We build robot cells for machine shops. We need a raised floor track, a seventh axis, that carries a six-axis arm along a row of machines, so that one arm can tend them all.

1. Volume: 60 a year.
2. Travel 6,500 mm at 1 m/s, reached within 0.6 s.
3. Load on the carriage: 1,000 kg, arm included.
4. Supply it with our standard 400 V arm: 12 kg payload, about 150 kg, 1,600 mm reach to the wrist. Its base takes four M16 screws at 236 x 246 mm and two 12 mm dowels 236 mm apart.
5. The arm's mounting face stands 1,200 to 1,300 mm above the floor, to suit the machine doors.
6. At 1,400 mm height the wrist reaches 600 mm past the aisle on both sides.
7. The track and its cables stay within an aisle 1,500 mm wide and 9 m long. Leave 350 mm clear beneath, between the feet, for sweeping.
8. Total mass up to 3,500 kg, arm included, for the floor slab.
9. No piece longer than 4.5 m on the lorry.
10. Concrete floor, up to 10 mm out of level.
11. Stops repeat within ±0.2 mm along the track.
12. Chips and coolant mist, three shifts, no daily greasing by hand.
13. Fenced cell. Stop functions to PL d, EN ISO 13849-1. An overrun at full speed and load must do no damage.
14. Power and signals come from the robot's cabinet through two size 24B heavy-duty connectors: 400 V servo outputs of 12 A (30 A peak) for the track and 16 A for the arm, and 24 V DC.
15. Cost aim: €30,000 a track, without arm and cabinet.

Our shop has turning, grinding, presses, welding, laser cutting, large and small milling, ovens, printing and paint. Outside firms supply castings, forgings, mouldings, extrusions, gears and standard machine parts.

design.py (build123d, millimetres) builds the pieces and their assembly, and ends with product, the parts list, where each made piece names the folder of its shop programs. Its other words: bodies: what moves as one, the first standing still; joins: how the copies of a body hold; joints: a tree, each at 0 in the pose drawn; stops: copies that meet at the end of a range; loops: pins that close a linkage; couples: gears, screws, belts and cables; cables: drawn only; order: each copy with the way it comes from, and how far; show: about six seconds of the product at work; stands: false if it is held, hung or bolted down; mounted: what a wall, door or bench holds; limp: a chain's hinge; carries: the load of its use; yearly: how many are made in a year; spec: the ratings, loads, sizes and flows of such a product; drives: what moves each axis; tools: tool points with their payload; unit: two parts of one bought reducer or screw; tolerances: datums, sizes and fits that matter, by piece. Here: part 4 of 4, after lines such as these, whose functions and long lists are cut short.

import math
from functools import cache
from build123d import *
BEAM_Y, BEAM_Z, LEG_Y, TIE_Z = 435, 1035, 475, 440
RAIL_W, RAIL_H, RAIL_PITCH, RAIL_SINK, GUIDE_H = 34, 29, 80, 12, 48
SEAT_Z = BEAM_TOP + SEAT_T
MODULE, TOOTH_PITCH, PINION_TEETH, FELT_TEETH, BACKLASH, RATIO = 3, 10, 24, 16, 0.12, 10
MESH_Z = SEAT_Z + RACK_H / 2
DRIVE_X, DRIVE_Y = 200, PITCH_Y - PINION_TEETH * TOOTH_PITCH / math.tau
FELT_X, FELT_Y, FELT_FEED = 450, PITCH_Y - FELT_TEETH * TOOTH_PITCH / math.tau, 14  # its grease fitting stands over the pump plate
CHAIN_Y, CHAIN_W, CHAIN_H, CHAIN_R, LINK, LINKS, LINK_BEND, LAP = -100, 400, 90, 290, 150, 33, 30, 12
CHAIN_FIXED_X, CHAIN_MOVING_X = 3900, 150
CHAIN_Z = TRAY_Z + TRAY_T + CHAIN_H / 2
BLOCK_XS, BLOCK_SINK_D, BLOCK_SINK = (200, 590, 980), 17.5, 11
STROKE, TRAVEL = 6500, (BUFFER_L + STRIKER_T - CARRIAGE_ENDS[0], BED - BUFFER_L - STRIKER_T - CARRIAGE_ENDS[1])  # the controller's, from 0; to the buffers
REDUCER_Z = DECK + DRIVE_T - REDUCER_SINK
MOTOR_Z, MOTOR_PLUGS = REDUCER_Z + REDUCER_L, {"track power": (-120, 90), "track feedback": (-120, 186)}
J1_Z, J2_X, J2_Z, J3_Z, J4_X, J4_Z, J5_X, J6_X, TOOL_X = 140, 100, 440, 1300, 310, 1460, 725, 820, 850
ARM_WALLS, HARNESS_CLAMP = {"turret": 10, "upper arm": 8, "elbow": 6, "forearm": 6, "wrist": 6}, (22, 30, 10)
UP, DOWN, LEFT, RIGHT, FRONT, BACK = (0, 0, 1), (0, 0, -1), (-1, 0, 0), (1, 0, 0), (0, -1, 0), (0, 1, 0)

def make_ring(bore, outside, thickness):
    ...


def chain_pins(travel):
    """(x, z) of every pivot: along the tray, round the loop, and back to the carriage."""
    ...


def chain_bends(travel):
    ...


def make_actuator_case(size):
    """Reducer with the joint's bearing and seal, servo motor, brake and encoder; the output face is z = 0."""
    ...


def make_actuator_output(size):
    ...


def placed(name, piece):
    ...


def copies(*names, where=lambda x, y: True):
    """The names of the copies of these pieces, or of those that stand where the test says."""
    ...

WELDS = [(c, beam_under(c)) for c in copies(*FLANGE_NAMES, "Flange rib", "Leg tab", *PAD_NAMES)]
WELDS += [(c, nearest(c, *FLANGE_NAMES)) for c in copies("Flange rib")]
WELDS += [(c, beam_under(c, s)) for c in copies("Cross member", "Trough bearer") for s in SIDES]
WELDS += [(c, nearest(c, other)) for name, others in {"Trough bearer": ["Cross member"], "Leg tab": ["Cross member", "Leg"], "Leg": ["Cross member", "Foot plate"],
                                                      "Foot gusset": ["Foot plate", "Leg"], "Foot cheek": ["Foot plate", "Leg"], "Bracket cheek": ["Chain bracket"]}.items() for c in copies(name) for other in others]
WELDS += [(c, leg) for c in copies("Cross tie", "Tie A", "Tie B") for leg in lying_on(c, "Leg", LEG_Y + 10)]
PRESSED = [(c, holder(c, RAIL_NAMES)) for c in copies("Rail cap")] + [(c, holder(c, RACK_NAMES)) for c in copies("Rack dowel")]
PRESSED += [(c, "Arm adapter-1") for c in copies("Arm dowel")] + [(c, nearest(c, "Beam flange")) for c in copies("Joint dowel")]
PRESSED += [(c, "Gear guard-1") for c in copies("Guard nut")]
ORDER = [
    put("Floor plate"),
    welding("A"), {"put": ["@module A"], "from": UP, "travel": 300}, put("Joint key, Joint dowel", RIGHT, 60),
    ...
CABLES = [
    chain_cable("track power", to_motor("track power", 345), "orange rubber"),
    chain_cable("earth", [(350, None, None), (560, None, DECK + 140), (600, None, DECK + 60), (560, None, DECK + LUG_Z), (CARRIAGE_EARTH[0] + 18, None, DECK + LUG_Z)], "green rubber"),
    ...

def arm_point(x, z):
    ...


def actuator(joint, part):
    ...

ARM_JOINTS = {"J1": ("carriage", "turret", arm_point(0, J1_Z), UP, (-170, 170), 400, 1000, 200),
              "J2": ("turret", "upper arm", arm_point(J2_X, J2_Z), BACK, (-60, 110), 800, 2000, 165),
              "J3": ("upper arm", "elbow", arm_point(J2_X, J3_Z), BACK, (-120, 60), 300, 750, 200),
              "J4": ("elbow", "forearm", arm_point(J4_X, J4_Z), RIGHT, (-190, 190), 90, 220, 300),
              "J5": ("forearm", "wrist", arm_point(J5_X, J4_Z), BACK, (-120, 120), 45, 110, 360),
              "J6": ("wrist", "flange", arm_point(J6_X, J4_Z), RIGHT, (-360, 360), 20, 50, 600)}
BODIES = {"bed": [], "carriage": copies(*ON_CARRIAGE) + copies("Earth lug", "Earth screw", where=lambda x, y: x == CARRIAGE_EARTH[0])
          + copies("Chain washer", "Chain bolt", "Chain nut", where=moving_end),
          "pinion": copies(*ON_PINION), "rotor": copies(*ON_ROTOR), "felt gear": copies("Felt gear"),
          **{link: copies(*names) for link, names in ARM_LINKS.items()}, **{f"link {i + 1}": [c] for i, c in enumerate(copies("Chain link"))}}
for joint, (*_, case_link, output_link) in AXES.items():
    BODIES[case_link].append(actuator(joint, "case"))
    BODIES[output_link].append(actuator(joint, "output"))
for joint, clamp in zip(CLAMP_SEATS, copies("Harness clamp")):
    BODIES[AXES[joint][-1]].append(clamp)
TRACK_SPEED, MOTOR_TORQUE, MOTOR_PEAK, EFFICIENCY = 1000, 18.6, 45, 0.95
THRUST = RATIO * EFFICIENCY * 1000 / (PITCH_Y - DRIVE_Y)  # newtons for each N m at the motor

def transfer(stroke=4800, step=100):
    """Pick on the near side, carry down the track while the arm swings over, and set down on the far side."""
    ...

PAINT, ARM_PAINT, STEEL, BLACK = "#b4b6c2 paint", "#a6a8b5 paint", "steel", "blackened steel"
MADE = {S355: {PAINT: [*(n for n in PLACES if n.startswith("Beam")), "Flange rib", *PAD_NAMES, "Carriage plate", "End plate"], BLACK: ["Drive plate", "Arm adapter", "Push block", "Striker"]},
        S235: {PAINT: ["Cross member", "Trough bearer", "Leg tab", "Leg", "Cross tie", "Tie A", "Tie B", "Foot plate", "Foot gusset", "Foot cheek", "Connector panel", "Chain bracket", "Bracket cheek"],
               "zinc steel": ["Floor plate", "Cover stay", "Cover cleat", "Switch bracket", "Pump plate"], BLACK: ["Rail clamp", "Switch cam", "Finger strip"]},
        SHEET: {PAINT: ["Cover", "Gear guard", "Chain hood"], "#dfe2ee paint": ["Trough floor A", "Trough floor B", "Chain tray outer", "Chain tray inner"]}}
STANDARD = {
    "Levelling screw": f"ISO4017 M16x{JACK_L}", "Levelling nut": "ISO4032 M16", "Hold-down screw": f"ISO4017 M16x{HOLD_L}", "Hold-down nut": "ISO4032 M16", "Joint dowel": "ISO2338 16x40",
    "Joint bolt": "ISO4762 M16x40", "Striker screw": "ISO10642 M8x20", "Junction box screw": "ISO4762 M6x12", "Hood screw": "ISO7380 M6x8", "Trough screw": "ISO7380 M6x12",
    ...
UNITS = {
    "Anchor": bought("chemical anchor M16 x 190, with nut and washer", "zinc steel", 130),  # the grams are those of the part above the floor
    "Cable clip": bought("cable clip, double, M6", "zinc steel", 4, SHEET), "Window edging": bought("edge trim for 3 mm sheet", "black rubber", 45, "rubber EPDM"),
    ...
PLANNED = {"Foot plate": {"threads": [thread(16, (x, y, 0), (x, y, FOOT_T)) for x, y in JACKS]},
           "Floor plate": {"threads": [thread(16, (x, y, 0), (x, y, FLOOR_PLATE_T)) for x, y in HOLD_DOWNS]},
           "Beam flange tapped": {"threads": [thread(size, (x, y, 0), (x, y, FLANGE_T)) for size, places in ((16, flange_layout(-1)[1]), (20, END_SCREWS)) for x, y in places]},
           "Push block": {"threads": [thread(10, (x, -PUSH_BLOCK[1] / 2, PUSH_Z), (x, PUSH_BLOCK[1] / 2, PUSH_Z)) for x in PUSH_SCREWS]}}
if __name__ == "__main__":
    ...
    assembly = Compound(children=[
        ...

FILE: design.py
        *placed("Large actuator output", make_actuator_output("large")),  # Large actuator output
        *placed("Shoulder actuator case", make_actuator_case("shoulder")),  # Shoulder actuator case
        *placed("Shoulder actuator output", make_actuator_output("shoulder")),  # Shoulder actuator output
        *placed("Elbow actuator case", make_actuator_case("elbow")),  # Elbow actuator case
        *placed("Elbow actuator output", make_actuator_output("elbow")),  # Elbow actuator output
        *placed("Medium actuator case", make_actuator_case("medium")),  # Medium actuator case
        *placed("Medium actuator output", make_actuator_output("medium")),  # Medium actuator output
        *placed("Small actuator case", make_actuator_case("small")),  # Small actuator case
        *placed("Small actuator output", make_actuator_output("small")),  # Small actuator output
        *placed("Harness clamp", make_ring(*HARNESS_CLAMP)),  # Harness clamp
    ])

product = {
    "name": "Raised floor track (seventh axis) with a six-axis arm",
    "yearly": 60,
    "pieces": {**{name: {"folder": name.lower().replace(" ", "_"), "material": material, "finish": finish, **PLANNED.get(name, {})}
                  for material, finishes in MADE.items() for finish, names in finishes.items() for name in names},
               **{name: {"bought": size, "finish": BLACK if size.startswith("ISO4762") or name in ("Levelling screw", "Hold-down screw") else "zinc steel"} for name, size in STANDARD.items()}, **UNITS},
    "bodies": BODIES,
    "joins": [[a, b, "weld"] for a, b in WELDS] + [[a, b, "press"] for a, b in PRESSED],
    "joints": [
        {"name": "track", "type": "slide", "on": "bed", "moves": "carriage", "at": [BLOCK_XS[1], BEAM_Y, SEAT_Z + RAIL_H / 2], "axis": RIGHT, "range": TRAVEL},
        {"name": "pinion", "type": "hinge", "on": "carriage", "moves": "pinion", "at": [DRIVE_X, DRIVE_Y, REDUCER_Z], "axis": UP},
        {"name": "rotor", "type": "hinge", "on": "carriage", "moves": "rotor", "at": [DRIVE_X, DRIVE_Y, MOTOR_Z], "axis": UP},
        {"name": "felt gear", "type": "hinge", "on": "carriage", "moves": "felt gear", "at": [FELT_X, FELT_Y, MESH_Z], "axis": UP},
        *[{"name": name, "type": "hinge", "on": parent, "moves": child, "at": at, "axis": axis, "range": span} for name, (parent, child, at, axis, span, *_) in ARM_JOINTS.items()],
        *[{"name": f"chain {i + 1}", "type": "hinge", "on": f"link {i}" if i else "bed", "moves": f"link {i + 1}", "at": [x, CHAIN_Y, z], "axis": BACK,
           "range": [round(-bend, 1), round(LINK_BEND + 0.5 - bend, 1)], "limp": True} for i, ((x, z), bend) in enumerate(zip(chain_pins(0), chain_bends(0)))],
    ],
    "loops": [{"between": [f"link {LINKS}", "carriage"], "at": [CHAIN_MOVING_X, CHAIN_Y, CHAIN_Z + 2 * CHAIN_R], "axis": BACK}],
    "stops": [{"joint": "track", "at": TRAVEL[0], "between": ["Striker-2", "Buffer-1"]}, {"joint": "track", "at": TRAVEL[1], "between": ["Striker-3", "Buffer-3"]}],
    # racks, pinion and felt gear are bought as one set, and their teeth are drawn; the reducer's planets are not
    "couples": [{"follows": "pinion", "drive": "track", "ratio": 360 / (PINION_TEETH * TOOTH_PITCH), "between": ["Pinion-1", "Rack long-1"], "unit": True},
                {"follows": "rotor", "drive": "pinion", "ratio": RATIO, "between": ["Reducer input-1", "Reducer output-1"], "unit": True},
                {"follows": "felt gear", "drive": "track", "ratio": 360 / (FELT_TEETH * TOOTH_PITCH), "between": ["Felt gear-1", "Rack long-1"], "unit": True}],
    "drives": [{"joint": "track", "by": ["Motor case-1", "Motor rotor-1"], "rated": round(MOTOR_TORQUE * THRUST, -2), "peak": round(MOTOR_PEAK * THRUST, -2), "speed": TRACK_SPEED, "brake": True},
               *[{"joint": name, "by": [actuator(name, "case"), actuator(name, "output")], "rated": rated, "peak": peak, "speed": speed, "brake": True} for name, (*_, rated, peak, speed) in ARM_JOINTS.items()]],
    "tools": [{"on": "Tool flange-1", "at": arm_point(TOOL_X, J4_Z), "payload_kg": 12}],
    "tolerances": {"together": [["Arm adapter", "Carriage plate"]]},
    "cables": CABLES,
    "order": ORDER,
    "show": transfer(),
    "carries": [{"on": ["Arm adapter-1"], "newtons": 9810}],
    "stands": False, "mounted": copies("Floor plate", "Anchor"),
    "spec": {"grams": 2880000, "volts": 400, "watts": 4900},
}
